Subject: Football table for the family range

Hello,

We sell games and furniture to families, and want to add a football table for two or four players. It will stand in living rooms and playrooms, so it should look like furniture. We expect to sell 2,000 a year, and can pay up to €450 for each one, packed.

The game is the usual one: eight rods and 22 figures, in rows of 1, 2, 5 and 3 for each team, with the 35 mm, 12 g cork balls that we already stock. The playing surface should be at least 1,100 x 600 mm. With all handles pushed in, the table must fit a space of 1.7 x 1.1 m and stay under 1 m high. Handles should be 700 to 900 mm above the floor, to suit adults and older children.

Small children stand beside the players, so nothing may come out of the far side when a rod is pushed. A rod should slide with 5 N or less. Players slam the rods to both ends all evening, and that must not end in a hard knock.

Wherever the ball stops, some figure should be able to reach it, and no figure may scrape the pitch. A scored ball must come back to the players by itself. The score is kept on the table, without batteries.

People will lean on the edges with their full weight, say 800 N. A rod, or a handle pulled right out, must take 200 N. Homes are dry in winter and damp in summer, and neither the cabinet nor its stand may loosen or jam.

Two people must be able to carry it, so 70 kg at most, and it has to pass a 700 mm doorway. Customers can do some simple assembly with ordinary hand tools.

Regards,
Purchasing, family games

The designer's answer:

**What the brief comes down to**

The hard cases are a rod that must not leave the far wall, 200 N on a handle pulled right out, and a ball that stops out of reach. The €450 limit favours few different pieces, so each half of the table is the other half turned round. Both sides, both ends and all eight bearings are then the same pieces.

**Rods that stay inside**

1. *Telescopic rods.* A solid rod through both walls must still reach the far wall when fully pulled. Pushed in, it would stick out by its stroke, up to 337 mm. With rods from both sides the table would be over 1.4 m wide, against 1.1 m allowed. A rod held by the near wall alone also loses: 0.35 mm of play in a 20 mm bearing becomes about 12 mm at the far figure, or 6 mm in a 40 mm bearing, and the feet have 5 mm. So a 14 x 2 mm tube slides on a fixed 9 mm inner rod, anchored to the far wall. At the longest pull they still overlap by 193 mm.

2. *Half-hard stainless tube.* The defence handle is the worst. Fully drawn, its middle is 406 mm outside the bearing liner: 200 N x 406 mm = 81 Nm, and 81,000 / 199 mm³ = 407 MPa. Annealed 304 would bend, so the stock is called out at 760 MPa proof stress. All four tube patterns use it.

3. *Plastic running surfaces.* The tube runs in an acetal liner, 40 mm long with a 14.35 mm bore, and an acetal bush with a 9.25 mm bore runs on the chromed inner rod. I estimate about 3 N to slide a row. The liner's outer part sits in a round snout on the bearing nut, which stands 29 mm out from the side. Pushed in, the knobs stay 41 mm clear of it, as room for fingers.

4. *Figures held from one side.* A pin through the tube would hit the inner rod. Instead, each figure has an M6 dog-point screw in a flat seat 1 mm deep, which leaves 1 mm of tube wall.

5. *Soft ends.* On a push, the bush meets 17 mm of rubber on the anchor, which should take 2 J in about 7 mm. On a pull, a rubber bumper meets a sprung plunger that gives 8 mm, with a force rising from about 41 to 106 N. The plunger and its spring stay inside the cabinet.

6. *A short keeper stroke.* The keeper's rod is 27.5 mm from the goal wall, but his foot swings on 73 mm, so he can only turn inside the goal mouth. A collar and the rubber on the anchor limit him to 60 mm each side of the middle. With the 8 mm of spring travel, his body stays 10 mm clear of the posts.

**Getting the ball back into reach**

7. *Rod spacing of 167 mm.* A foot reaches a ball whose centre is √(90.5² − 60.5²) = 67 mm from the rod. That leaves 32 mm between rows that nobody reaches. Rods 134 mm apart would close it, but shorten the pitch to about 990 mm. Longer figures would need a foot radius of about 114 mm, and neighbouring rows would collide. I keep the spacing, so the band remains a miss. Low ridges under the sheet could roll the ball out of it, but would also turn slow passes and make hard shots hop. So I must ask the buyer: may players move a ball by hand if it stops there, or beside a goal post?

8. *Sloped edges.* Pushed in, the outer boot ends 38 mm from the edge strip, so it misses a 35 mm ball lying there. Banks 40 mm wide along the sides and wedges in the corners roll the ball inward. One PVC sheet covers flat and slopes.

9. *A return without moving pieces.* Behind the goal, the ball rings on a steel plate and drops to a ramp sloped at 25°. A guide set 7.5° askew makes a trough that falls sideways at 3.2° (sin 7.5° x sin 25°). The ball stops behind an oval opening, with its centre about 11 mm below the lip. A steel hood turns high shots down. Ten beads on a wire keep each team's score.

**A cabinet that ignores the seasons**

10. *Veneered MDF, 25 mm, for the sides.* Solid beech costs more and swells by about 1.7% across the grain. Over a 260 mm side that is 4.4 mm, working against every dowelled board. Two M8 tie rods pull the sides onto the cross boards.

11. *Loose legs.* With legs on, the table is 878 mm high and 1,028 mm wide, and won't go straight through a 700 mm door. Without them, the cabinet is about 300 mm thick when carried on edge. Each side stands on shoulders in the beech legs, so bolts don't carry the weight. The legs splay by 20°, which puts the feet 632 mm from the middle. A person on the very end adds 800 N x 123 mm = 98 Nm, against 378 Nm from the table's weight.

12. *Room for the crossbars to swell.* Their 80 mm depth sits in 82 mm mortises, since I expect up to 1.4 mm of swelling. The customer can fit them in any season.

**How 2,000 a year are made**

- Sides, decks, goal walls, pitch board and wedges: routed from standard sheet. Inside corners are rounded for the cutter, and housings have play and a chamfered lead-in.
- End panels, goal cheeks, battens, bearers, strips, banks, ramps, guides and crossbars: sawn to one section, and jig-drilled where they have holes.
- Legs: routed from beech, with the grain along the leg, then painted.
- Figures, 44,000: cast in aluminium in metal dies, so every form is widest at one parting plane.
- Anchors and bearing sleeves, 16,000 each: die-cast zinc with draft, then tapped. The volume pays for the dies.
- Knobs, caps, beads and plungers: injection-moulded. Rubber stops: pressed.
- Bearing nuts, liners, bushes, stop collars and score posts: turned. Springs: coiled. Pitch sheet: formed warm.
- Tubes: sawn, faced, bored for the bush and milled for the screw seats. Inner rods: turned and hard-chromed.
- Hoods and goal plates: laser-cut, folded and powder-coated.
- Bought: dowels, tie rods, bolts, nuts, washers, screws, knob pins, snap rings and balls.

**Order of assembly**

1. Glue wedges, banks and sheet to the pitch board, cheeks to the goal walls, and guides to the ramps.
2. Build bearers, ramps, goal walls, pitch, end panels and decks onto one side. Close with the other, tighten the tie rods and let the glue set.
3. Glue in the edge strips from above. Fit goal plates, bearings and anchors.
4. Hold the figures and stops in a template. Push each tube through its bearing and row, and tighten the set screws.
5. Pass each inner rod through its tube and screw it into its anchor with a long screwdriver.
6. Fit knobs, scorers and hoods.
7. The customer joins the legs with the crossbars and bolts them on.

**The brief, line by line**

- Cost of €450: not costed; pieces, dies, assembly and packing must be priced before dies are ordered. The repeated halves, veneered MDF, die-castings and single tube stock serve it.
- Game, rows and ball: met.
- Playing surface: met, 1,223 x 705 mm.
- Space and height: met, 1,510 x 1,028 mm and 878 mm high.
- Handle height: met, 802 mm.
- Nothing out of the far side: met; only the near end of a rod moves outside.
- Sliding force of 5 N: to be tested; estimated at 3 N.
- No hard knock: to be tested. On a pull, the spring takes only (41 + 106) / 2 x 8 mm = 0.6 J of the same 2 J. If the bumper doesn't soften the rest, the spring must be stiffer or its travel longer.
- Ball always in reach: missed. The 32 mm bands remain, and a level patch beside each goal post.
- No scraping: to be tested in play. The feet clear the flat by 5 mm and the wedges by about 2.9 mm at the end of a stroke, less about 0.5 mm of sag. But lifting a fully drawn defence handle presses the far figure down against the slender inner rod. In a 20 mm liner, the play alone would allow about 6 mm there, and the foot would scrape; the 40 mm liner halves that to 0.35 / 40 x 364 = 3.2 mm, or 3.9 mm with the thinnest tube allowed, 13.92 mm. This leaves 5 - 3.9 - 0.5 = 0.6 mm for the tube and its bearing to give, so a lifted handle must be tested too; if the foot scrapes, the liner's bore must be closer.
- Ball return: to be tested. The hardest shots may bounce out of the goal; if so, the plate's slope must change. At its low end the guide leaves 43 mm under the pitch, so a ball could jump it: the guide must be taller there, to leave less than 35 mm.
- Score without batteries: met.
- 800 N on an edge: to be tested. With the table's whole weight on one leg as well, its shoulder sees about 1 MPa.
- 200 N on a rod or handle: the tube holds, at 407 of 760 MPa. The inner rod, its anchor and the bearing are to be tested. At the bearing, 81 Nm over the 40 mm liner is about 2 kN at each end (over 20 mm it would be 4 kN), pressing on acetal. The MDF gains nothing from the longer liner, whose added length stands outside the side: 200 N x 448 mm = 90 Nm, and over the bearing's 21 mm in the MDF that is about 4.3 kN at each end, less what the nut and flange take on the faces. Even spread evenly, 90 Nm presses 4 x 90,000 / (28 x 21²) = 29 MPa on the hole, more than MDF can be relied on to bear. The faces' share must be worked out before release, and a wider flange and nut seat fitted if it is too small. The liner's outer end is 28 mm out from the side: 2.2 kN x 28 mm = 62 Nm, which puts about 100 MPa on the nut's threaded neck, plus about 30 MPa from tightening, against some 240 MPa that its aluminium bears.
- Dry and damp rooms: to be tested; decisions 10 and 12 serve it.
- 70 kg: met, at 61 kg.
- Doorway and simple assembly: met with the legs off, at about 300 of 700 mm, and with 12 bolts that need a hex key and a spanner.

One more thin place is the zinc beside the M24 bearing thread, at 1.7 mm. I estimate 30 MPa there when the nut is tightened with 20 Nm. A drawn handle under 200 N can add 90,000 / 830 mm³ = 108 MPa, so the two must be reckoned together, with the thread's notch.

**Still open**

The model that follows doesn't have these yet:


- Taller low end of the ball guide, to leave less than 35 mm under the pitch.
- Buyer's answer on stopped balls: holds up the pitch board, its wedges and its sheet. If it is no, the rod spacing must wait too, until ridges have been tried in play.

design.py (build123d, millimetres) builds the pieces and their assembly, and ends with product, the parts list, where each made piece names the folder of its shop programs. Its other words: bodies: what moves as one, the first standing still; joins: how the copies of a body hold; joints: a tree, each at 0 in the pose drawn; stops: copies that meet at the end of a range; followers: pushed along until they touch; springs: their two ends; order: each copy with the way it comes from, and how far; show: about six seconds of the product at work; carries: the load of its use; yearly: how many are made in a year; spec: the ratings, loads, sizes and flows of such a product. Part 1 of 2:

FILE: design.py
"""Football table with eight telescopic rods. Each half of the table is the other half, turned round."""
from math import cos, radians, sin, sqrt, tan

from build123d import *


# Cabinet: x from the middle, heights from the line of the rods
ROD_Z, ROD_PITCH = 802, 167
INNER, SIDE_T, EDGE_R = 365, 25, 3
OUTER = INNER + SIDE_T
GOAL_X, GOAL_W = 612, 190
SIDE_LOW = -225
SIDE_CORNERS = [(0, 44, 15000), (500, 33, 500), (755, 55, 108), (755, -134, 108), (565, -219, 60),
                (450, SIDE_LOW, 200), (260, SIDE_LOW, 500), (0, -199, 2000)]  # x, height, radius
OVAL_AT, OVAL_W, OVAL_H = (-519, -139), 104, 62
TIE_AT, TIE_D, TIE_L, TIE_HOLE = (693, 1), 8, 800, 8.5
DOWEL_D, DOWEL_L, DOWEL_IN, SIDE_DOWEL_HOLE = 6, 30, 16, 15
ROUTER_R, FIT, GAP, CHAMFER = 6, 0.2, 0.5, 1  # GAP: round what is laid in between glued boards
CORNER_R = ROUTER_R + 0.5  # inside corners of the goal's notch and mouth
DECK_H, DECK_T, DECK_W, NOSE_R, NOTCH = 6, 22, 98, 12, 58
DECK_DOWELS = (20, 62)
END_T, END_W, END_LEAN = 12, 104, 21
END_DOWELS = (28, 78)
WALL_T, WALL_LOW, GROOVE, GROOVE_PLAY = 18, -103, 6, 0.6  # groove and lower edge
WALL_DOWELS = (-62, -18)
CHEEK_W, CHEEK_LOW, CHEEK_DOWEL_IN = 55, -77, 12  # the ball passes under it
PITCH_H, VINYL_T, PITCH_T = -78, 1, 12
BOARD_H = PITCH_H - VINYL_T
PITCH_LOW, PITCH_END, PITCH_SIDE = BOARD_H - PITCH_T, GOAL_X + GROOVE - GAP, INNER - GAP
STRIP_T, STRIP_H, STRIP_FACE, STRIP_TOP = 12, 33, 23, 4
FIELD_X, FIELD_Y = GOAL_X - GAP, INNER - STRIP_T - GAP
WEDGE_T, WEDGE_SUNK, BANK_W = 18, 4, 40
WEDGE_LEG, WEDGE_RISE = FIELD_Y - GOAL_W / 2, WEDGE_T - WEDGE_SUNK  # a wedge runs out at the goal post
WEDGE_RUN, BANK_RISE = WEDGE_LEG / sqrt(2), WEDGE_RISE * BANK_W / WEDGE_LEG  # both slopes meet on a square cut
BANK_END = FIELD_X - WEDGE_LEG + BANK_W - FIT
BEARER_XS, BEARER_T, BEARER_H = (-350, 0, 350), 22, 40
BAR_R, MORTISE = 4, 10
RAMP_AT, RAMP_SLOPE, RAMP_W, RAMP_T = (512, -208), 25, 240, 6
GUIDE_T, GUIDE_H, GUIDE_LEAN, GUIDE_SKEW, GUIDE_X = 12, 96, 25, 7.5, 62  # on the ramp
BEARER_END, RAMP_END = INNER + MORTISE - FIT, INNER + GROOVE - FIT

# Stand: heights from the floor
LEG_T, LEG_REBATE, LEG_SPLAY, FOOT_X = 40, 15, 20, 632
LEG_CORNERS = [(572, 0, 4), (FOOT_X, 0, 4), (393, 657, 4), (349, 687, 4), (273, 687, 4), (258, 663, 4)]
LEG_BOLTS, BOLT_D, BOLT_HOLE = [(289, 662), (386, 600)], 10, 10.5
LEG_Y = OUTER - LEG_REBATE
CROSS_AT, CROSS_T, CROSS_H, CROSS_LEAN = (439, 401), 35, 80, 22
CROSS_END, CROSS_BORE = LEG_Y + MORTISE, 63
CROSS_SWELL = 1  # room at each end of the crossbar's mortise, since its beech swells across the grain
BARREL_D, BARREL_L, BARREL_IN = 14, 30, 40
WASHER_T = 2

# Goal: x from the goal line
SHEET_T, BEND_R = 1.2, 1.2
HOOD_HALF, HOOD_FOOT, HOOD_SLOPE, HOOD_L = 98, 61, 39, 73
HOOD_RELIEF = 10  # the corner where three bends would meet stays open
HOOD_BACK, HOOD_MITRE, HOOD_WING, HOOD_TIP, HEM = 22, 18, 30, 7, 6
HOOD_SCREWS = [(x, s * y) for x, y in ((12, 112), (73, 57)) for s in (1, -1)]
HOOD_HOLE, HOOD_PILOT, PILOT_DEEP = 4.8, 3, 17
PLATE_W, PLATE_TOP, PLATE_L, PLATE_LEAN = 176, 28, 108.5, 36
BATTEN_T, BATTEN_H, BATTEN_YS = 6, 18, [46 * (k - 1.5) for k in range(4)]
BATTEN_HOLE, BATTEN_PILOT, EDGE_PILOT_DEEP = 4, 2.5, 24
SCORE_OFF, SCORE_H, POST_Y = 10, 19, 148
POST_R, POST_HOLE, POST_SINK, POST_SEAT = 11.5, 4.5, 8, 4.5
WIRE_D, WIRE_HOLE, WIRE_IN = 6, 6.1, 10
WIRE_L = INNER + WIRE_IN - POST_Y - POST_SEAT - 2 * FIT
BEADS, BEAD_D, BEAD_L, BEAD_BORE = 10, 16, 14, 6.3
BALL_D, BALL_AT = 35, (290, -75)

# Rods
TUBE_D, TUBE_WALL = 14, 2
REACH, KNOB_Y, TUBE_IN = 320, 460, 37  # the tube's end and the knob's neck, pushed in
TUBE_L = REACH + KNOB_Y + TUBE_IN
ROD_D, ROD_L, SLOT_W, SLOT_DEEP = 9, 565, 1.6, 2.5  # inner rod
STEM_D, STEM_L, STEM_PITCH, RELIEF_D, RELIEF_L = 6, 9.5, 1, 4.4, 1.5  # M6
BUSH_D, BUSH_L, BUSH_BORE, BUSH_HEAD, BUSH_HEAD_T = 12, 12, 9.25, 13.6, 1.5
TIGHT = 0.08  # of an acetal bush in its seat
FIGURE_HALF, FIGURE_BORE = 17, 14.2
SET_D, SET_L, DOG_D, DOG_L, DOG_SEAT, DOG_DEEP = 6, 8, 4, 1.5, 4.1, 1  # ISO 4028 M6 x 8, its dog in a blind, flat seat in the tube
FOOT_R, BOOT_W, BOOT_H, TOE, HEEL = 73, 24, 13, 11, 8
SHIRT = [(-15, 8.5, 10.5), (-10, 12, 14), (0, 14, 15.5), (7, 13, 15.5), (11.5, 9.5, 13), (14.5, 3.5, 4)]  # height, half depth, half width
SHORTS = [(-36, 3, 8), (-34, 11, 14), (-24, 11.5, 14), (-11, 9.5, 11.5)]
SHIN, SHIN_Y = [(7.5, -32), (6.5, -41), (7.2, -43), (7.2, -50), (5.8, -63)], 4.5
SLEEVE_R, SHOULDER_R, SHOULDER_AT, NECK_R, HEAD_R, HEAD_H = 10.5, 6.5, (9, 8), 5.5, 9.5, 24.5
HAIR = [(-12, -5), (0, -6), (1, 4), (12, 6), (12, 12), (-12, 12)]
LAST, KEEPER_REACH = REACH - FIGURE_HALF, 60
ROWS = [(-3.5 * ROD_PITCH, [KEEPER_REACH])] + [(k * ROD_PITCH, [LAST - i * gap for i in range(n)])
                                               for k, n, gap in ((-2.5, 2, 280), (-0.5, 5, 119), (1.5, 3, 195))]
PULLED = (0, 0, 0, 0, 38, 0, 0, 33)
COLLAR_D, COLLAR_L = 28, 14
BUMPER_D, BUMPER_L, BUMPER_BORE, THRUST_D, THRUST_T, THRUST_BORE = 28, 10, 13.4, 31, 2, 14.3
KNOB_R, KNOB_NECK, KNOB_L, KNOB_WALL, KNOB_BOSS, CAP_H, LIP = 21.5, 9.5, 38, 3, 20, 16, 2
CROWN_R, CAP_R = 26, 12
KNOB_BORE, KNOB_SOLID, PIN_Z, PIN_D, PIN_L, PIN_SEAT = 14.05, 10, 6, 4, 24, 3.97  # ISO 2338 4 m6 x 24

# Bearings: two halves screw together through the side; the outer holds the liner, the inner a sprung plunger that gives by GIVE
GIVE = 8
FLANGE_D, FLANGE_T = 36, 3
BEARING_D, BEARING_L, BEARING_HOLE, RIB_D, RIB_L = 28, 21, 28.2, 5.2, 15
NOSE_L, NOSE_BORE, CHAMBER_D, TAP_DEEP, DRILL_DEEP = 7, 18.3, 21.2, 13, 17
NUT_AF, NUT_T, NUT_FACE, NUT_MOUTH = 38, 9, 37, 15.5
NUT_D, NUT_L, NUT_THREAD, FINE = 24, 12, 9.7, 1.5  # M24 x 1.5
LINER_D, LINER_L, LINER_BORE = 18, 40, 14.35
SNOUT_D, SNOUT_L = 26, LINER_L - NUT_L + 1  # of the nut, round the liner's outer part
PLUNGER_IN, PLUNGER_HEAD, PLUNGER_HEAD_T = 30, 27, 3
PLUNGER_D, PLUNGER_STEP, PLUNGER_TIP, PLUNGER_BORES = 18, 21.2, 4.3, (14.8, 15.6)
RING_GROOVE, RING_D, RING_T = 17.2, 20.7, 1.2  # flat wire snap ring SW 18 and its groove
BEARING_SPRING = dict(wire=2.4, outer=26.4, active_coils=3, free_length=29, fitted_length=PLUNGER_IN - PLUNGER_HEAD_T - FLANGE_T)
PULL_Y = INNER - PLUNGER_IN - THRUST_T - BUMPER_L  # where the bumper's seat stands as it meets the plunger
HEELS = [2 * KEEPER_REACH - PULL_Y] + [ys[-1] - FIGURE_HALF for _, ys in ROWS[1:]]  # the face that the bumper lies on
COLLAR_Y = HEELS[0] + COLLAR_L / 2

# Anchors: each holds an inner rod, and backs the rubber buffer that stops a push
ANCHOR_D, ANCHOR_T, HUB_D, HUB_H = 40, 5, 17, 25
SEAT_D, SEAT_L, SEAT_CONE = 9.1, 12, 118  # the seat takes the inner rod's bending at its full diameter
ANCHOR_R, ANCHOR_HOLE, ANCHOR_ANGLES, ANCHOR_TURNS = 15, 5.5, (0, 90, 180), (35, 0, 0, 0)
BUFFER_D, BUFFER_BORE, PAD_BORE, PAD_T = 19, 8.6, 9.5, 1.5
BUFFER_L = INNER - REACH - BUSH_HEAD_T - PAD_T - HUB_H

LOW = (Align.CENTER, Align.CENTER, Align.MIN)
HIGH = (Align.CENTER, Align.CENTER, Align.MAX)


def both(points):
    return [(s * x, y) for s in (1, -1) for x, y in points]


def rounded(corners):
    """A polygon through (x, y, radius)."""
    with BuildSketch() as shape:
        Polygon(*[c[:2] for c in corners], align=None)
        for x, y, radius in corners:
            if radius:
                fillet(shape.vertices().sort_by_distance((x, y, 0))[0], radius)
    return shape.sketch


def bores(holes):
    """Blind holes (mouth, direction, diameter, depth), to be subtracted."""
    return [Plane(at, z_dir=way) * Solid.make_cylinder(d / 2, depth) for at, way, d, depth in holes]


def end_dowels(places):
    """Dowel holes in both ends of a board that spans the cabinet along y."""
    return [((x, s * INNER, z), (0, -s, 0), DOWEL_D, DOWEL_IN + 1) for x, z in places for s in (1, -1)]


# Where the boards lie, for the +x end; the cabinet's origin is on the line of the rods
DECK_AT = Pos(GOAL_X, 0, DECK_H)
END_AT = DECK_AT * Pos(DECK_W, 0, 0) * Rot(0, -END_LEAN, 0)
WALL_AT = Pos(GOAL_X, 0, 0)
RAMP_PLACE = Pos(RAMP_AT[0], 0, RAMP_AT[1]) * Rot(0, -RAMP_SLOPE, 0)
DECK_PINS = [(x, DECK_T / 2) for x in DECK_DOWELS]
END_PINS = [(-END_T / 2, -z) for z in END_DOWELS]
WALL_PINS = [(WALL_T / 2, z) for z in WALL_DOWELS]
SIDE_DOWELS = both([(p.X, p.Z) for at, pins in ((DECK_AT, DECK_PINS), (END_AT, END_PINS), (WALL_AT, WALL_PINS))
                    for p in [(at * Pos(x, 0, z)).position for x, z in pins]])
CHEEK_Y = (GOAL_W + WALL_T) / 2
CHEEK_PINS = [(s * CHEEK_Y, z) for s in (1, -1) for z in WALL_DOWELS]
ANCHOR_BOLTS = [(-x + ANCHOR_R * cos(radians(a + turn)), ANCHOR_R * sin(radians(a + turn)))
                for (x, _), turn in zip(ROWS, ANCHOR_TURNS) for a in ANCHOR_ANGLES]
RIB_NOTCHES = [(x + s * BEARING_D / 2, 0) for x, _ in ROWS for s in (1, -1)]
SIDE_HOLES = {ANCHOR_HOLE: ANCHOR_BOLTS + RIB_NOTCHES, TIE_HOLE: both([TIE_AT]), BOLT_HOLE: both([(x, z - ROD_Z) for x, z in LEG_BOLTS]),
              BEARING_HOLE: [(x, 0) for x, _ in ROWS]}
WIRE_AT = (SCORE_OFF - GOAL_X, SCORE_H)


def side_outline():
    return rounded(SIDE_CORNERS[::-1] + [(-x, z, r) for x, z, r in SIDE_CORNERS[1:-1]])


def side_mortises():
    with BuildSketch() as mortises:
        with Locations(*[(x, PITCH_LOW - BEARER_H / 2) for x in BEARER_XS]):
            RectangleRounded(BEARER_T + 2 * FIT, BEARER_H + 2 * FIT, BAR_R + FIT)
    return mortises.sketch


def side_grooves():
    with BuildSketch() as grooves:
        with Locations(Pos(*RAMP_AT) * Rot(0, 0, RAMP_SLOPE) * Pos(RAMP_W / 2, (GROOVE_PLAY - RAMP_T) / 2)):
            SlotCenterToCenter(RAMP_W, RAMP_T + GROOVE_PLAY)
        mirror(about=Plane.YZ)
    return grooves.sketch


def make_side_panel():
    """Inner face at z = 0."""
    with BuildPart() as side:
        extrude(side_outline(), SIDE_T, dir=(0, 0, 1))
        fillet(side.edges().group_by(Axis.Z)[0] + side.edges().group_by(Axis.Z)[-1], EDGE_R)
        with BuildSketch():
            with Locations(OVAL_AT):
                Ellipse(OVAL_W / 2, OVAL_H / 2)
            for d, places in SIDE_HOLES.items():
                with Locations(*places):
                    Circle(d / 2)
        extrude(amount=SIDE_T, mode=Mode.SUBTRACT)
        for housings, depth in ((side_mortises(), MORTISE), (side_grooves(), GROOVE)):
            extrude(housings, depth, dir=(0, 0, 1), mode=Mode.SUBTRACT)
            chamfer(side.edges(Select.LAST).group_by(Axis.Z)[0], CHAMFER)  # leads the board in
        with Locations(*SIDE_DOWELS):
            Cylinder(DOWEL_D / 2, SIDE_DOWEL_HOLE, align=LOW, mode=Mode.SUBTRACT)
        with Locations(WIRE_AT):
            Cylinder(WIRE_HOLE / 2, WIRE_IN, align=LOW, mode=Mode.SUBTRACT)
    return side.part


DECK_HOLES = (end_dowels(DECK_PINS) + [((NOTCH, y, DECK_T / 2), (1, 0, 0), BATTEN_PILOT, EDGE_PILOT_DEEP) for y in BATTEN_YS]
              + [((0, POST_Y, SCORE_H - DECK_H), (1, 0, 0), BATTEN_PILOT, EDGE_PILOT_DEEP)])


def deck_outline():
    half = GOAL_W / 2
    return rounded([(0, -INNER, 0), (DECK_W, -INNER, 0), (DECK_W, INNER, 0), (0, INNER, 0),
                    (0, half, 0), (NOTCH, half, CORNER_R), (NOTCH, -half, CORNER_R), (0, -half, 0)])


def make_deck():
    with BuildPart() as deck:
        extrude(deck_outline(), DECK_T)
        fillet(deck.edges().group_by(Axis.X)[-1].sort_by(Axis.Z)[-1], NOSE_R)
        with Locations(*[(x, y, DECK_T) for x, y in HOOD_SCREWS]):
            Hole(HOOD_PILOT / 2, PILOT_DEEP)
        add(bores(DECK_HOLES), mode=Mode.SUBTRACT)
    return deck.part


END_SECTION = [(0, 0), (-END_T, END_T * tan(radians(END_LEAN))), (-END_T, -END_W), (0, -END_W)]


def make_end_panel():
    with BuildPart() as panel:
        with BuildSketch(Plane.XZ):
            Polygon(*END_SECTION, align=None)
        extrude(amount=INNER, both=True)
        add(bores(end_dowels(END_PINS)), mode=Mode.SUBTRACT)
    return panel.part


WALL_HOLES = end_dowels(WALL_PINS) + [((WALL_T, y, z), (-1, 0, 0), DOWEL_D, CHEEK_DOWEL_IN + 1) for y, z in CHEEK_PINS]


def wall_outline():
    half = GOAL_W / 2
    return rounded([(-INNER, WALL_LOW, 0), (INNER, WALL_LOW, 0), (INNER, DECK_H, 0), (half, DECK_H, 0),
                    (half, PITCH_LOW, CORNER_R), (-half, PITCH_LOW, CORNER_R), (-half, DECK_H, 0), (-INNER, DECK_H, 0)])


def make_goal_wall():
    with BuildPart() as wall:
        extrude(Plane.YZ * wall_outline(), WALL_T)
        with Locations((GROOVE / 2, 0, PITCH_LOW)):
            Box(GROOVE, 2 * INNER, PITCH_T + GROOVE_PLAY, align=LOW, mode=Mode.SUBTRACT)
        add(bores(WALL_HOLES), mode=Mode.SUBTRACT)
    return wall.part


CHEEK_HOLES = [((0, 0, z), (1, 0, 0), DOWEL_D, DOWEL_L - CHEEK_DOWEL_IN + 1) for z in WALL_DOWELS]


def make_goal_cheek():
    with BuildPart() as cheek:
        with Locations((CHEEK_W / 2, 0, CHEEK_LOW)):
            Box(CHEEK_W, WALL_T, DECK_H - CHEEK_LOW, align=LOW)
        add(bores(CHEEK_HOLES), mode=Mode.SUBTRACT)
    return cheek.part


# Each corner of the pitch, with x toward its middle
CORNERS = [Pos(sx * FIELD_X, sy * FIELD_Y) * Rot(0, 0, turn) for sx, sy, turn in ((1, -1, 135), (-1, 1, 315), (-1, -1, 45), (1, 1, 225))]
REBATE_Y = FIELD_Y - BANK_W - FIT


def make_pitch():
    """The board under the vinyl, top at z = 0. It slides dry into the goal walls' grooves, and the edge strips hold it down."""
    with BuildPart() as pitch:
        Box(2 * PITCH_END, 2 * PITCH_SIDE, PITCH_T, align=HIGH)
        with Locations(*[corner * Pos(FIT, 0) for corner in CORNERS]):  # seats of the wedges
            Box(2 * WEDGE_RUN, 3 * WEDGE_RUN, WEDGE_SUNK, align=HIGH, mode=Mode.SUBTRACT)
        with Locations((0, INNER), (0, -INNER)):  # rebates for the banks and strips
            Box(2 * PITCH_END, 2 * (INNER - REBATE_Y), WEDGE_SUNK, align=HIGH, mode=Mode.SUBTRACT)
    return pitch.part


def wedge_outline(hand):
    """One tip is cut off square, where the bank meets it."""
    heel = (WEDGE_LEG - BANK_W) / sqrt(2)
    corners = [(0, 0), (WEDGE_RUN, -WEDGE_RUN), (WEDGE_RUN, WEDGE_RUN - BANK_W * sqrt(2)), (heel, heel)]
    return rounded([(x, hand * y, 0) for x, y in corners[::hand]])


def make_corner_wedge():
    """Raises a corner of the pitch, so that the ball rolls back into play."""
    with BuildPart() as wedge:
        extrude(wedge_outline(1), WEDGE_T)
        with BuildSketch(Plane.XZ):
            Polygon((0, WEDGE_T), (WEDGE_RUN, WEDGE_SUNK), (WEDGE_RUN, WEDGE_T), align=None)
        extrude(amount=WEDGE_RUN, both=True, mode=Mode.SUBTRACT)
    return wedge.part


def make_left_wedge():
    return mirror(make_corner_wedge(), Plane.XZ)


BANK_SECTION = [(0, 0), (BANK_W, 0), (BANK_W, WEDGE_SUNK), (0, WEDGE_SUNK + BANK_RISE)]


def make_side_bank():
    """Rolls the ball off the side, to where a boot reaches it; its ends lie flush with the wedges."""
    with BuildPart() as bank:
        with BuildSketch(Plane.YZ):
            Polygon(*BANK_SECTION, align=None)
        extrude(amount=BANK_END, both=True)
    return bank.part


def dish(margin):
    """The room above board, banks and wedges."""
    slopes = [corner * Plane((0, 0, WEDGE_RISE), z_dir=(WEDGE_RISE, 0, WEDGE_RUN)).location for corner in CORNERS]
    slopes += [Plane((0, s * FIELD_Y, BANK_RISE), z_dir=(0, -s * BANK_RISE, BANK_W)).location for s in (1, -1)]
    with BuildPart() as room:
        Box(2 * (FIELD_X + margin), 2 * (FIELD_Y + margin), 2 * WEDGE_T, align=LOW)
        for slope in slopes:
            split(bisect_by=Plane(slope))
    return room.part


def make_pitch_sheet():
    """The playing face: one sheet of vinyl, drawn down warm onto board, banks and wedges."""
    with BuildPart() as sheet:
        add(dish(0))
        add(Pos(0, 0, VINYL_T) * dish(1), mode=Mode.SUBTRACT)
    return sheet.part


STRIP_SECTION = [(0, -WEDGE_SUNK), (STRIP_T, -WEDGE_SUNK), (STRIP_T, STRIP_FACE), (STRIP_TOP, STRIP_H), (0, STRIP_H)]


def make_edge_strip():
    """Laid into the pitch's rebate from above, once the cabinet has set."""
    with BuildPart() as strip:
        with BuildSketch(Plane.YZ):
            Polygon(*STRIP_SECTION, align=None)
        extrude(amount=FIELD_X, both=True)
    return strip.part


def make_bearer():
    with BuildPart() as bearer:
        with BuildSketch(Plane.XZ):
            RectangleRounded(BEARER_T, BEARER_H, BAR_R)
        extrude(amount=BEARER_END, both=True)
    return bearer.part


def make_ramp():
    """Rises to the end panel, and so closes the room behind the goal."""
    with BuildPart() as ramp:
        with Locations((RAMP_W / 2, 0)):
            Box(RAMP_W, 2 * RAMP_END, RAMP_T, align=HIGH)
    return ramp.part


GUIDE_END = INNER - 1
GUIDE_FOOT, GUIDE_BACK = GUIDE_T / cos(radians(GUIDE_LEAN)), GUIDE_H * tan(radians(GUIDE_LEAN))
GUIDE_SECTION = [(0, 0), (-GUIDE_BACK, GUIDE_H), (-GUIDE_BACK - GUIDE_FOOT, GUIDE_H), (-GUIDE_FOOT, 0)]

def make_ball_guide():
    """Stands askew on the ramp: the two form a trough that falls to the oval, and close the pocket behind it."""
    with BuildPart() as guide:
        with BuildSketch(Plane.XZ):
            Polygon(*GUIDE_SECTION, align=None)
        extrude(amount=OUTER, both=True)
        Box(2 * RAMP_W, 2 * GUIDE_END, GUIDE_H, rotation=(0, 0, -GUIDE_SKEW), align=LOW, mode=Mode.INTERSECT)
    return guide.part


# A leg's own axes: origin at its toe, y up its outer edge, which the grain follows
LEG_AXES = Pos(FOOT_X, 0) * Rot(0, 0, LEG_SPLAY)
ON_LEG = LEG_AXES.inverse()
LEG_HOLES = [tuple((ON_LEG * Pos(*at)).position)[:2] for at in LEG_BOLTS + [CROSS_AT]]
SHOULDER = ON_LEG * Pos(LEG_BOLTS[1][0], ROD_Z + SIDE_LOW)


def leg_outline():
    return ON_LEG * rounded(LEG_CORNERS)


def leg_mortise():
    return ON_LEG * Pos(*CROSS_AT) * Rot(0, 0, CROSS_LEAN) * RectangleRounded(CROSS_T + 2 * FIT, CROSS_H + 2 * CROSS_SWELL, BAR_R + FIT)

def make_right_leg():
    """Inner face at z = 0; the side panel stands on the shoulder of the rebate."""
    mortise = leg_mortise()
    with BuildPart() as leg:
        extrude(leg_outline(), LEG_T)
        fillet(leg.edges().group_by(Axis.Z)[-1], EDGE_R)
        with Locations(SHOULDER):
            Box(300, 150, LEG_REBATE, align=(Align.CENTER, Align.MIN, Align.MIN), mode=Mode.SUBTRACT)
        extrude(mortise, MORTISE, mode=Mode.SUBTRACT)
        with Locations(*LEG_HOLES):
            Hole(BOLT_HOLE / 2)
    return leg.part


def make_left_leg():
    return mirror(make_right_leg(), Plane.YZ)


CROSS_HOLES = [hole for s in (1, -1) for hole in (
    ((0, s * (CROSS_END - BARREL_IN), -CROSS_H / 2), (0, 0, 1), BARREL_D + FIT, (CROSS_H + BARREL_L) / 2),
    ((0, s * CROSS_END, 0), (0, -s, 0), BOLT_HOLE, CROSS_BORE))]


def make_crossbar():
    with BuildPart() as bar:
        with BuildSketch(Plane.XZ):
            RectangleRounded(CROSS_T, CROSS_H, BAR_R)
        extrude(amount=CROSS_END, both=True)
        add(bores(CROSS_HOLES), mode=Mode.SUBTRACT)
    return bar.part


def bent(fold):
    """Where a flange lies on the face that carries it. A fold is (edge, angle, radius, outline): x along the edge, y outward."""
    edge, angle, radius, _ = fold
    centre = SHEET_T + radius if angle > 0 else -radius
    return edge * Pos(0, 0, centre) * Rot(angle, 0, 0) * Pos(0, 0, -centre)


def flange(fold):
    """The bend and the flat of a flange; its outline starts with the two ends of the bend."""
    edge, angle, radius, outline = fold
    centre, way = (SHEET_T + radius, 1) if angle > 0 else (-radius, -1)
    with BuildPart() as sheet:
        with BuildSketch(Plane.XZ):
            Rectangle(outline[1][0], SHEET_T, align=Align.MIN)
        revolve(axis=Axis((0, 0, centre), (way, 0, 0)), revolution_arc=abs(angle))
        with BuildSketch(Plane(edge.inverse() * bent(fold))):
            Polygon(*outline, align=None)
        extrude(amount=SHEET_T)
    return edge * sheet.part


# The hood's sloping back carries its flanges: x up the slope, y across
HOOD_SIN, HOOD_COS, BEND_OUT = sin(radians(HOOD_SLOPE)), cos(radians(HOOD_SLOPE)), BEND_R + SHEET_T
HOOD_PLANE = Plane((HOOD_FOOT - BEND_OUT * HOOD_SIN, 0, BEND_OUT * (1 - HOOD_COS)), (-HOOD_COS, 0, HOOD_SIN), (HOOD_SIN, 0, HOOD_COS))
HOOD_FLAT, GABLE_L = HOOD_HALF - BEND_OUT, HOOD_L - HOOD_RELIEF
GABLE_LOW = HOOD_PLANE.origin.Z + HOOD_RELIEF * HOOD_SIN - BEND_R * HOOD_COS - BEND_OUT
GABLE_HIGH, WING_L = GABLE_LOW + GABLE_L * HOOD_SIN, GABLE_L * HOOD_COS
GABLE_HEEL = (-GABLE_LOW * HOOD_SIN, GABLE_LOW * HOOD_COS)
GABLE = (Pos(HOOD_RELIEF, HOOD_FLAT), -90, BEND_R,
         [(0, 0), (GABLE_L, 0), (GABLE_L - GABLE_HIGH * HOOD_SIN, GABLE_HIGH * HOOD_COS), GABLE_HEEL])
WING = (Pos(*GABLE_HEEL) * Rot(0, 0, HOOD_SLOPE), 90, BEND_R, [(0, 0), (WING_L, 0), (WING_L, HOOD_WING), (0, HOOD_TIP)])
BACK = (Pos(0, -HOOD_FLAT) * Rot(0, 0, 90), HOOD_SLOPE, BEND_R,
        [(0, 0), (2 * HOOD_FLAT, 0), (2 * HOOD_FLAT - HOOD_MITRE, HOOD_BACK), (HOOD_MITRE, HOOD_BACK)])
HEM_L = 2 * (HOOD_FLAT - HEM)
HEMMED = (Pos(HOOD_L, HEM_L / 2) * Rot(0, 0, -90), -180, SHEET_T / 2, [(0, 0), (HEM_L, 0), (HEM_L, HEM), (0, HEM)])


def make_goal_hood():
    back, hem, gable, wing = flange(BACK), flange(HEMMED), flange(GABLE), bent(GABLE) * flange(WING)
    with BuildPart() as hood:
        with BuildSketch(HOOD_PLANE):
            Rectangle(HOOD_L, 2 * HOOD_FLAT, align=(Align.MIN, Align.CENTER))
        extrude(amount=SHEET_T)
        add([HOOD_PLANE * fold for fold in (back, hem, gable, wing)])
        mirror([HOOD_PLANE * gable, HOOD_PLANE * wing], Plane.XZ)
        with Locations(*HOOD_SCREWS):
            Cylinder(HOOD_HOLE / 2, SHEET_T, align=LOW, mode=Mode.SUBTRACT)
    return hood.part


APRON = (Pos(-PLATE_W / 2, PLATE_TOP - BATTEN_H / 2), -PLATE_LEAN, BEND_R, [(0, 0), (PLATE_W, 0), (PLATE_W, PLATE_L), (0, PLATE_L)])


def make_goal_plate():
    """Origin between its screws, y downward; it leans back past the ball's friction angle, and its tip bears on the end panel."""
    apron = flange(APRON)
    with BuildPart() as plate:
        with BuildSketch():
            with Locations((0, (PLATE_TOP - BATTEN_H) / 2)):
                Rectangle(PLATE_W, PLATE_TOP)
            with Locations(*[(y, 0) for y in BATTEN_YS]):
                Circle(BATTEN_HOLE / 2, mode=Mode.SUBTRACT)
        extrude(amount=SHEET_T)
        add(apron)
    return plate.part


def make_goal_batten():
    with BuildPart() as batten:
        Box(PLATE_W, BATTEN_H, BATTEN_T, align=LOW)
        with Locations(*[(y, 0) for y in BATTEN_YS]):
            Hole(BATTEN_HOLE / 2)
    return batten.part


def make_score_wire():
    with BuildPart() as wire:
        Cylinder(WIRE_D / 2, WIRE_L, align=LOW)
    return wire.part


def make_score_post():
    with BuildPart() as post:
        Sphere(POST_R)
        Box(3 * POST_R, 3 * POST_R, 2 * SCORE_OFF, mode=Mode.INTERSECT)
        with Locations((0, 0, SCORE_OFF)):
            CounterSinkHole(POST_HOLE / 2, POST_SINK / 2, counter_sink_angle=90)
        add(bores([((0, POST_SEAT, 0), (0, 1, 0), WIRE_HOLE, POST_R)]), mode=Mode.SUBTRACT)
    return post.part


def make_bead():
    with BuildPart() as bead:
        Sphere(BEAD_D / 2)
        Box(2 * BEAD_D, 2 * BEAD_D, BEAD_L, mode=Mode.INTERSECT)
        with BuildSketch():
            Circle(BEAD_BORE / 2)
        extrude(amount=BEAD_D / 2, both=True, taper=-1, mode=Mode.SUBTRACT)
    return bead.part


def dog_seats(row):
    """Along the back of a row's tube, one for each figure and collar."""
    return [((-TUBE_D / 2, 0, TUBE_L - REACH + y), (1, 0, 0), DOG_SEAT, DOG_DEEP) for y in ROWS[row][1] + ([COLLAR_Y] if row == 0 else [])]


PIN_HOLE = ((0, TUBE_D / 2, TUBE_IN - PIN_Z), (0, -1, 0), PIN_SEAT, TUBE_D)


def make_tube(row):
    """The knob's end is at z = 0; the other is bored for the guide bush."""
    with BuildPart() as tube:
        Cylinder(TUBE_D / 2, TUBE_L, align=LOW)
        chamfer(tube.edges().filter_by(GeomType.CIRCLE), CHAMFER / 2)
        with Locations((0, 0, TUBE_L)):
            CounterBoreHole(TUBE_D / 2 - TUBE_WALL, BUSH_D / 2, BUSH_L + 1)
        add(bores(dog_seats(row) + [PIN_HOLE]), mode=Mode.SUBTRACT)
    return tube.part


def make_guide_bush():
    """Carries the tube's end on the inner rod, clear of the drawn bore; its head strikes the buffer."""
    with BuildPart() as bush:
        Cylinder(BUSH_HEAD / 2, BUSH_HEAD_T, align=HIGH)
        Cylinder((BUSH_D + TIGHT) / 2, BUSH_L, align=LOW)
        chamfer(bush.edges().sort_by(Axis.Z)[-1], CHAMFER / 2)
        Hole(BUSH_BORE / 2)
    return bush.part


def on_cone(d):
    """How far above its apex the cone of the anchor's seat is so wide."""
    return d / 2 / tan(radians(SEAT_CONE / 2))


def make_inner_rod():
    """Origin at the apex of its shoulder. It goes in through the tube, and a long screwdriver draws it tight into the anchor's cone."""
    neck = on_cone(RELIEF_D)
    section = [(0, -STEM_L), (STEM_D - 2 * CHAMFER, -STEM_L), (STEM_D, CHAMFER - STEM_L), (STEM_D, neck - RELIEF_L), (RELIEF_D, neck - RELIEF_L),
               (RELIEF_D, neck), (ROD_D, on_cone(ROD_D)), (ROD_D, ROD_L - CHAMFER), (ROD_D - 2 * CHAMFER, ROD_L), (0, ROD_L)]
    with BuildPart() as rod:
        with BuildSketch(Plane.XZ):
            Polygon(*[(d / 2, z) for d, z in section], align=None)
        revolve(axis=Axis.Z)
        with Locations((0, 0, ROD_L)):
            Box(SLOT_W, ROD_D, SLOT_DEEP, align=HIGH, mode=Mode.SUBTRACT)
    return rod.part


def figure_body():
    """Every form is widest at x = 0, where the die parts."""
    with BuildPart() as figure:
        for rows, ruled in ((SHIRT, False), (SHORTS, True)):
            for z, depth, width in rows:
                with BuildSketch(Plane.XY.offset(z)):
                    Ellipse(width, depth, rotation=90)
            loft(ruled=ruled)
        with BuildSketch():
            add(rounded([(0, -FIGURE_HALF, 0), (SLEEVE_R, -FIGURE_HALF, 3), (SLEEVE_R, FIGURE_HALF, 3), (0, FIGURE_HALF, 0)]))
        revolve(axis=Axis.Y)
        with Locations(*[(0, s * SHOULDER_AT[0], SHOULDER_AT[1]) for s in (1, -1)]):
            Sphere(SHOULDER_R)
        Cylinder(NECK_R, HEAD_H, align=LOW)
        with Locations((0, 0, HEAD_H)):
            Sphere(HEAD_R)
        with BuildPart():  # hair
            with Locations((0, 0, HEAD_H)):
                Sphere(HEAD_R + 0.8)
            with BuildSketch(Plane.XZ.shift_origin((0, 0, HEAD_H))):
                Polygon(*HAIR, align=None)
            extrude(amount=2 * HEAD_R, both=True, mode=Mode.INTERSECT)
        with Locations(Pos(HEAD_R - 3, 0, HEAD_H - 1) * Rot(0, 90, 0)):  # nose
            Cone(3, 1, 4.5, align=LOW)
        for y in (SHIN_Y, -SHIN_Y):
            with BuildSketch(Plane.YZ.shift_origin((0, y, 0))):
                Polygon((0, SHIN[0][1]), *SHIN, (0, SHIN[-1][1]), align=None)
            revolve(axis=Axis((0, y, 0), (0, 0, 1)))
        for length in (TOE, -HEEL):
            with BuildSketch(Plane.YZ):
                with Locations((0, BOOT_H / 2 - FOOT_R)):
                    RectangleRounded(BOOT_W, BOOT_H, 4)
            extrude(amount=length, taper=8)
        fillet(figure.edges().filter_by(lambda e: e.center().Z < BOOT_H - FOOT_R and not -HEEL + 0.1 < e.center().X < TOE - 0.1), 2)
    return figure.part


def make_figure():
    """Faces +x; the tube passes along y and a set screw in the back keys the figure to it."""
    with BuildPart() as figure:
        add(figure_body())
        with Locations(Plane.XZ):
            Hole(FIGURE_BORE / 2)
        add(bores([((0, 0, 0), (-1, 0, 0), SET_D, FIGURE_HALF)]), mode=Mode.SUBTRACT)
    return figure.part


def make_stop_collar():
    with BuildPart() as collar:
        Cylinder(COLLAR_D / 2, COLLAR_L)
        chamfer(collar.edges().filter_by(GeomType.CIRCLE), CHAMFER / 2)
        Hole(FIGURE_BORE / 2)
        add(bores([((0, 0, 0), (-1, 0, 0), SET_D, COLLAR_D)]), mode=Mode.SUBTRACT)
    return collar.part


def make_bumper():
    with BuildPart() as bumper:
        Cylinder(BUMPER_D / 2, BUMPER_L)
        fillet(bumper.edges().filter_by(GeomType.CIRCLE), 2)
        Hole(BUMPER_BORE / 2)
    return bumper.part


def make_thrust_washer():
    with BuildPart() as washer:
        Cylinder(THRUST_D / 2, THRUST_T, align=LOW)
        Hole(THRUST_BORE / 2)
    return washer.part


def knob_shell():
    """A hollow pear round a boss, neck at z = 0."""
    inside, step = KNOB_R - KNOB_WALL, KNOB_R - KNOB_WALL / 2
    with BuildPart() as knob:
        with BuildSketch(Plane.XZ):
            with BuildLine():
                RadiusArc((KNOB_NECK, 0), (KNOB_R, KNOB_L), -72)
                Polyline((KNOB_R, KNOB_L), (step, KNOB_L), (step, KNOB_L - LIP), (inside, KNOB_L - LIP))
                RadiusArc((inside, KNOB_L - LIP), (KNOB_BOSS / 2 + 1.8, KNOB_SOLID), 69)
                Polyline((KNOB_BOSS / 2 + 1.8, KNOB_SOLID), (KNOB_BOSS / 2, KNOB_SOLID), (KNOB_BOSS / 2 - 0.4, TUBE_IN), (0, TUBE_IN), (0, 0), (KNOB_NECK, 0))
            make_face()
        revolve(axis=Axis.Z)
    return knob.part


def make_knob():
    """Slips over the tube. A pin through both sides of the neck carries twist and pull; it is tight in the tube only, and punches out."""
    with BuildPart() as knob:
        add(knob_shell())
        Hole(KNOB_BORE / 2)
        with Locations(Plane.XZ.shift_origin((0, 0, PIN_Z))):
            Hole(PIN_D / 2)
    return knob.part


def dome(inset):
    """Half the section of the cap, so far under its skin."""
    with BuildSketch() as section:
        with Locations((0, CAP_H - CROWN_R)):
            Circle(CROWN_R - inset)
        Rectangle(KNOB_R - inset, 2 * CAP_H, align=Align.MIN, mode=Mode.INTERSECT)
        fillet(section.vertices().group_by(Axis.X)[-1].sort_by(Axis.Y)[-1], CAP_R - inset)
    return section.sketch


def make_knob_cap():
    with BuildPart() as cap:
        with BuildSketch(Plane.XZ):
            add(dome(0))
            add(dome(KNOB_WALL), mode=Mode.SUBTRACT)
            with Locations((KNOB_R - KNOB_WALL, FIT - LIP)):
                Rectangle((KNOB_WALL - FIT) / 2, LIP, align=Align.MIN)
        revolve(axis=Axis.Z)
    return cap.part


def bearing_body():
    """Flange and nose stand inside the cabinet, below z = 0; two ribs key the sleeve in the side."""
    with BuildPart() as body:
        for d, height in ((FLANGE_D, -FLANGE_T), (PLUNGER_STEP + FIT, -NOSE_L), (BEARING_D, BEARING_L)):
            with BuildSketch():
                Circle(d / 2)
            extrude(amount=height, taper=0.8)
        with BuildSketch():
            with GridLocations(BEARING_D, 0, 2, 1):
                Circle(RIB_D / 2)
        extrude(amount=RIB_L, taper=1)
    return body.part


def bearing_core():
    """The plunger's guide, and the chamber in which its ring travels."""
    with BuildPart() as core:
        with BuildSketch(Plane.XY.offset(-NOSE_L)):
            Circle(NOSE_BORE / 2)
        extrude(amount=NOSE_L, taper=-2.2)
        with BuildSketch():
            Circle(CHAMBER_D / 2)
        extrude(amount=BEARING_L, taper=-1.3)
    return core.part


def make_bearing():
    """The inner half: passes into the side from within, and is tapped for the nut."""
    with BuildPart() as bearing:
        add(bearing_body())
        add(bearing_core(), mode=Mode.SUBTRACT)
        with Locations((0, 0, BEARING_L)):
            CounterBoreHole((NUT_D - FINE) / 2, NUT_D / 2, TAP_DEEP, DRILL_DEEP)
    return bearing.part


NUT_CORNERS = NUT_AF / cos(radians(30))
NUT_BEVEL = (NUT_CORNERS - NUT_FACE) / 2 * tan(radians(30))


def make_bearing_nut():
    """The outer half: a gland nut, whose hexagon stands on the side at z = 0. Its snout closes over the liner's outer end."""
    with BuildPart() as nut:
        Cylinder(NUT_CORNERS / 2, NUT_T, align=LOW)
        chamfer(nut.edges().sort_by(Axis.Z)[-1], NUT_BEVEL, (NUT_CORNERS - NUT_FACE) / 2, reference=nut.faces().filter_by(GeomType.CYLINDER)[0])
        with BuildSketch():
            RegularPolygon(NUT_AF / 2, 6, major_radius=False)
        extrude(amount=NUT_T, mode=Mode.INTERSECT)
        Cylinder(SNOUT_D / 2, SNOUT_L, align=LOW)
        chamfer(nut.edges().sort_by(Axis.Z)[-1], CHAMFER)
        Cylinder(NUT_D / 2, NUT_L, align=HIGH)
        chamfer(nut.edges().sort_by(Axis.Z)[0], CHAMFER)
        with Locations(Pos(0, 0, -NUT_L) * Rot(180, 0, 0)):
            CounterBoreHole(NUT_MOUTH / 2, LINER_D / 2, LINER_L)
    return nut.part


def make_liner():
    """Pressed into the nut; the tube slides and turns in its whole length."""
    with BuildPart() as liner:
        Cylinder((LINER_D + TIGHT) / 2, LINER_L, align=LOW)
        chamfer(liner.edges().sort_by(Axis.Z)[-1], CHAMFER / 2)
        Hole(LINER_BORE / 2)
    return liner.part


def make_plunger():
    """Stands clear of the tube. The bumper drives it against the spring, until its step lands on the bearing's nose."""
    seat, stop, groove = PLUNGER_HEAD_T - PLUNGER_IN, -NOSE_L - GIVE, RING_T + 0.1
    section = [(PLUNGER_BORES[1], -PLUNGER_IN), (PLUNGER_HEAD, -PLUNGER_IN), (PLUNGER_HEAD, seat), (PLUNGER_STEP, seat), (PLUNGER_STEP, stop),
               (PLUNGER_D, stop), (PLUNGER_D, 0), (RING_GROOVE, 0), (RING_GROOVE, groove), (PLUNGER_D, groove), (PLUNGER_D, PLUNGER_TIP - CHAMFER),
               (PLUNGER_D - CHAMFER, PLUNGER_TIP), (PLUNGER_BORES[0], PLUNGER_TIP)]
    with BuildPart() as plunger:
        with BuildSketch(Plane.XZ):
            Polygon(*[(d / 2, z) for d, z in section], align=None)
        revolve(axis=Axis.Z)
    return plunger.part


def make_anchor():
    with BuildPart() as anchor:
        for d, height in ((ANCHOR_D, ANCHOR_T), (HUB_D, HUB_H)):
            with BuildSketch():
                Circle(d / 2)
            extrude(amount=height, taper=1)
        fillet(anchor.faces().filter_by(Axis.Z).sort_by(Axis.Z)[1].edges(), 1.5)
        with Locations((0, 0, HUB_H)):
            CounterBoreHole(STEM_D / 2, SEAT_D / 2, SEAT_L)
        with Locations((0, 0, HUB_H - SEAT_L)):
            Cone(0, SEAT_D / 2, on_cone(SEAT_D), align=HIGH, mode=Mode.SUBTRACT)
        with BuildSketch():
            with Locations(*[Rot(0, 0, a) * Pos(ANCHOR_R, 0) for a in ANCHOR_ANGLES]):
                Circle(ANCHOR_HOLE / 2)
        extrude(amount=ANCHOR_T, taper=-2.5, mode=Mode.SUBTRACT)
    return anchor.part


def make_buffer():
    """Rubber of 60 Shore A, tight on the inner rod: a push of 2 J squeezes it by 7 mm."""
    with BuildPart() as buffer:
        Cylinder(BUFFER_D / 2, BUFFER_L)
        fillet(buffer.edges().filter_by(GeomType.CIRCLE), 1.5)
        Hole(BUFFER_BORE / 2)
    return buffer.part


def ring(outside, bore, length):
    with BuildPart() as part:
        Cylinder(outside / 2, length, align=LOW)
        Hole(bore / 2)
    return part.part


def make_bearing_spring():
    return ring(BEARING_SPRING["outer"], BEARING_SPRING["outer"] - 2 * BEARING_SPRING["wire"], BEARING_SPRING["fitted_length"])


# Bought parts
def pin(d, length):
    with BuildPart() as part:
        Cylinder(d / 2, length, align=HIGH)
    return part.part


def parallel_pin():
    with BuildPart() as part:
        Cylinder(PIN_D / 2, PIN_L, align=LOW)
        chamfer(part.edges().filter_by(GeomType.CIRCLE), PIN_D / 10)
    return part.part


def screw(d, length, head, height, socket=0):
    with BuildPart() as part:
        Cylinder(head / 2, height, align=LOW)
        fillet(part.edges().sort_by(Axis.Z)[-1], 0.85 * height)
        Cylinder(d / 2, length, align=HIGH)
        if socket:
            with BuildSketch(Plane.XY.offset(height)):
                RegularPolygon(socket / 2, 6, major_radius=False)
            extrude(amount=-0.6 * height, mode=Mode.SUBTRACT)
    return part.part


def wood_screw(d, length):
    with BuildPart() as part:
        Cone(d / 2, d, d / 2, align=HIGH)
        Cylinder(d / 2, length, align=HIGH)
    return part.part


def hex_nut(d, flats, height, overall, blind=0):
    """With a round crown for the nylon insert, or a dome over a blind thread."""
    with BuildPart() as part:
        with BuildSketch():
            RegularPolygon(flats / 2, 6, major_radius=False)
        extrude(amount=height)
        Cylinder(0.47 * flats, overall, align=LOW)
        fillet(part.edges().sort_by(Axis.Z)[-1], (0.45 if blind else 0.07) * flats)
        Cylinder(d / 2, blind or overall, align=LOW, mode=Mode.SUBTRACT)
    return part.part

def dog_screw():
    with BuildPart() as part:
        Cylinder(SET_D / 2, SET_L - DOG_L, align=HIGH)
        Cylinder(DOG_D / 2, SET_L, align=HIGH)
        with BuildSketch():
            RegularPolygon(1.5, 6, major_radius=False)
        extrude(amount=-3.5, mode=Mode.SUBTRACT)
    return part.part


def barrel_nut():
    with BuildPart() as part:
        Cylinder(BARREL_D / 2, BARREL_L)
        with Locations(Plane.XZ):
            Hole(BOLT_D / 2)
    return part.part


def slit_ring(outside, bore, length, slit):
    with BuildPart() as part:
        add(ring(outside, bore, length))
        with Locations((0, -outside / 2)):
            Box(slit, outside / 2, 4 * length, mode=Mode.SUBTRACT)
    return part.part


# Places. Blue's knobs are on the near side; rods 1 to 4 are blue, 5 to 8 red
HALVES = [Pos(0, 0, ROD_Z) * Rot(0, 0, turn) for turn in (0, 180)]
OUT, IN = Rot(90, 0, 0), Rot(-90, 0, 0)  # z toward the knobs, or away from them
SIDES = [half * Pos(0, -INNER, 0) * OUT for half in HALVES]
STANDS = [half * Pos(0, -LEG_Y, -ROD_Z) * OUT for half in HALVES]
CROSSBARS = [half * Pos(CROSS_AT[0], 0, CROSS_AT[1] - ROD_Z) * Rot(0, -CROSS_LEAN, 0) for half in HALVES]
DECKS = [half * DECK_AT for half in HALVES]
PLATES = [deck * Pos(NOTCH, 0, DECK_T / 2) * Plane((0, 0, 0), (0, 1, 0), (-1, 0, 0)).location for deck in DECKS]
POSTS = [deck * Pos(-SCORE_OFF, POST_Y, SCORE_H - DECK_H) for deck in DECKS]
BEAD_YS = [sqrt(POST_R ** 2 - (BEAD_BORE / 2) ** 2) + (k + 0.5) * BEAD_L for k in range(BEADS)]
BEAD_RUN = INNER - POST_Y - BEAD_YS[-1] - BEAD_L / 2

BEARINGS = [side * Pos(x, 0) for side in SIDES for x, _ in ROWS]
ANCHORS = [side * Pos(-x, 0) * Rot(0, 0, turn) * Rot(0, 180, 0) for side in SIDES[::-1] for (x, _), turn in zip(ROWS, ANCHOR_TURNS)]
RODS = [half * Pos(x, -PULLED[4 * team + k], 0) for team, half in enumerate(HALVES) for k, (x, _) in enumerate(ROWS)]
FIGURES = [(k, RODS[k] * Pos(0, y, 0)) for k in range(8) for y in ROWS[k % 4][1]]
COLLARS = [(k, RODS[k] * Pos(0, COLLAR_Y, 0) * IN) for k in (0, 4)]
TUBES = [rod * Pos(0, REACH - TUBE_L, 0) * IN for rod in RODS]
KNOBS = [rod * Pos(0, -KNOB_Y, 0) * OUT for rod in RODS]
LEG_FACES = [stand * Pos(x, z, LEG_T) for stand in STANDS for x, z in both(LEG_BOLTS)]
CROSS_FACES = [stand * Pos(x, z, LEG_T) for stand in STANDS for x, z in both([CROSS_AT])]
LEG_BACKS = [face * Pos(0, 0, LEG_REBATE - LEG_T - SIDE_T) * Rot(180, 0, 0) for face in LEG_FACES]
TIE_FACES = [side * Pos(x, z, SIDE_T) for side in SIDES for x, z in both([TIE_AT])]
ON_WASHER = Pos(0, 0, WASHER_T)

if __name__ == "__main__":
    side, deck, end_panel, goal_wall, cheek = make_side_panel(), make_deck(), make_end_panel(), make_goal_wall(), make_goal_cheek()
    wedge, strip, bearer, ramp, guide = make_corner_wedge(), make_edge_strip(), make_bearer(), make_ramp(), make_ball_guide()
    left_wedge, bank, right_leg, left_leg, crossbar = make_left_wedge(), make_side_bank(), make_right_leg(), make_left_leg(), make_crossbar()
    hood, plate, batten = make_goal_hood(), make_goal_plate(), make_goal_batten()
    wire, post, bead = make_score_wire(), make_score_post(), make_bead()
    tubes, inner_rod, figure, collar = [make_tube(row) for row in range(4)], make_inner_rod(), make_figure(), make_stop_collar()
    bumper, thrust, knob, cap = make_bumper(), make_thrust_washer(), make_knob(), make_knob_cap()
    bearing, bearing_nut, liner, bearing_spring = make_bearing(), make_bearing_nut(), make_liner(), make_bearing_spring()
    plunger, bush, anchor, buffer = make_plunger(), make_guide_bush(), make_anchor(), make_buffer()
    dowel, tie_rod, tie_washer, dome_nut = pin(DOWEL_D - 0.05, DOWEL_L), pin(TIE_D, TIE_L), ring(24, 8.4, WASHER_T), hex_nut(TIE_D, 13, 6.4, 16, 9.6)
    leg_bolt, cross_bolt, leg_washer = screw(BOLT_D, 70, 17.5, 5.5, 6), screw(BOLT_D, 90, 17.5, 5.5, 6), ring(25, 10.5, WASHER_T)
    leg_nut, barrel, anchor_nut = hex_nut(BOLT_D, 16, 8.4, 11.4), barrel_nut(), hex_nut(5, 8, 4.7, 6.2)
    anchor_bolt = screw(5, 40, 11.5, 3.5)
    hood_screw, batten_screw, post_screw = screw(4.2, 16, 8, 3.5, 2), screw(3.5, 25, 6.6, 2.9, 2), wood_screw(4, 40)
    set_screw, knob_pin, pad = dog_screw(), parallel_pin(), ring(BUFFER_D, PAD_BORE, PAD_T)
    clip = slit_ring(RING_D, RING_GROOVE, RING_T, 2)
    assembly = Compound(children=[
        *[place * side for place in SIDES],  # Side panel
        *[place * deck for place in DECKS],  # Deck
        *[half * END_AT * end_panel for half in HALVES],  # End panel
        *[half * WALL_AT * goal_wall for half in HALVES],  # Goal wall
        *[half * WALL_AT * Pos(WALL_T, s * CHEEK_Y, 0) * cheek for half in HALVES for s in (1, -1)],  # Goal cheek
        *[place * Pos(x, z, DOWEL_L - DOWEL_IN) * dowel for place in SIDES for x, z in SIDE_DOWELS],  # Dowel
        *[half * WALL_AT * Pos(WALL_T - CHEEK_DOWEL_IN, y, z) * Rot(0, -90, 0) * dowel for half in HALVES for y, z in CHEEK_PINS],  # Dowel
        *[Pos(x, 0, ROD_Z + PITCH_LOW - BEARER_H / 2) * bearer for x in BEARER_XS],  # Bearer
        Pos(0, 0, ROD_Z + BOARD_H) * make_pitch(),  # Pitch-1
        *[Pos(0, 0, ROD_Z + BOARD_H - WEDGE_SUNK) * corner * wedge for corner in CORNERS[:2]],  # Corner wedge
        *[Pos(0, 0, ROD_Z + BOARD_H - WEDGE_SUNK) * corner * left_wedge for corner in CORNERS[2:]],  # Left wedge
        *[half * Pos(0, -FIELD_Y, BOARD_H - WEDGE_SUNK) * bank for half in HALVES],  # Side bank
        Pos(0, 0, ROD_Z + BOARD_H) * make_pitch_sheet(),  # Pitch sheet-1
        *[half * Pos(0, -INNER, BOARD_H) * strip for half in HALVES],  # Edge strip
        *[half * RAMP_PLACE * ramp for half in HALVES],  # Ramp
        *[half * RAMP_PLACE * Pos(GUIDE_X, 0) * Rot(0, 0, GUIDE_SKEW) * guide for half in HALVES],  # Ball guide
        *[half * Pos(TIE_AT[0], TIE_L / 2, TIE_AT[1]) * IN * tie_rod for half in HALVES],  # Tie rod
        *[face * tie_washer for face in TIE_FACES],  # Tie washer
        *[face * ON_WASHER * dome_nut for face in TIE_FACES],  # Dome nut
        *[stand * LEG_AXES * right_leg for stand in STANDS],  # Right leg
        *[stand * Pos(-FOOT_X, 0) * Rot(0, 0, -LEG_SPLAY) * left_leg for stand in STANDS],  # Left leg
        *[place * crossbar for place in CROSSBARS],  # Crossbar
        *[place * Pos(0, s * (CROSS_END - BARREL_IN), 0) * barrel for place in CROSSBARS for s in (1, -1)],  # Barrel nut
        *[face * leg_washer for face in LEG_FACES + LEG_BACKS + CROSS_FACES],  # Leg washer
        *[face * ON_WASHER * leg_bolt for face in LEG_FACES],  # Leg bolt
        *[face * ON_WASHER * leg_nut for face in LEG_BACKS],  # Leg nut
        *[face * ON_WASHER * cross_bolt for face in CROSS_FACES],  # Crossbar bolt
        *[place * Pos(0, 0, DECK_T) * hood for place in DECKS],  # Goal hood
        *[place * Pos(x, y, DECK_T + SHEET_T) * hood_screw for place in DECKS for x, y in HOOD_SCREWS],  # Hood screw
        *[place * plate for place in PLATES],  # Goal plate
        *[place * Pos(0, 0, SHEET_T) * batten for place in PLATES],  # Goal batten
        *[place * Pos(y, 0, SHEET_T + BATTEN_T) * batten_screw for place in PLATES for y in BATTEN_YS],  # Batten screw
        *[place * Rot(0, -90, 0) * post for place in POSTS],  # Score post
        *[place * Rot(0, -90, 0) * Pos(0, 0, SCORE_OFF) * post_screw for place in POSTS],  # Post screw
        *[place * Pos(0, POST_SEAT + FIT, 0) * IN * wire for place in POSTS],  # Score wire
        *[POSTS[0] * Pos(0, y, 0) * IN * bead for y in BEAD_YS],  # Red bead
        *[POSTS[1] * Pos(0, y, 0) * IN * bead for y in BEAD_YS],  # Blue bead
        *[place * bearing for place in BEARINGS],  # Bearing
        *[place * Pos(0, 0, SIDE_T) * Rot(0, 0, 30) * bearing_nut for place in BEARINGS],  # Bearing nut
        *[place * Pos(0, 0, SIDE_T - NUT_L) * liner for place in BEARINGS],  # Liner
        *[place * plunger for place in BEARINGS],  # Plunger
        *[place * clip for place in BEARINGS],  # Snap ring
        *[place * Pos(0, 0, PLUNGER_HEAD_T - PLUNGER_IN) * bearing_spring for place in BEARINGS],  # Bearing spring
        *[place * anchor for place in ANCHORS],  # Anchor
        *[place * Pos(x, z, SIDE_T) * anchor_bolt for place in SIDES[::-1] for x, z in ANCHOR_BOLTS],  # Anchor bolt
        *[place * Rot(0, 0, a) * Pos(ANCHOR_R, 0, ANCHOR_T) * Rot(0, 0, 30) * anchor_nut for place in ANCHORS for a in ANCHOR_ANGLES],  # Anchor nut
        *[place * Pos(0, 0, HUB_H - SEAT_L - on_cone(SEAT_D)) * inner_rod for place in ANCHORS],  # Inner rod
        *[place * Pos(0, 0, HUB_H + BUFFER_L / 2) * buffer for place in ANCHORS],  # Buffer
        *[place * Pos(0, 0, HUB_H + BUFFER_L) * pad for place in ANCHORS],  # Buffer washer
        *[place * tubes[0] for place in TUBES[0::4]],  # Keeper tube
        *[place * tubes[1] for place in TUBES[1::4]],  # Defence tube
        *[place * tubes[2] for place in TUBES[2::4]],  # Midfield tube
        *[place * tubes[3] for place in TUBES[3::4]],  # Attack tube
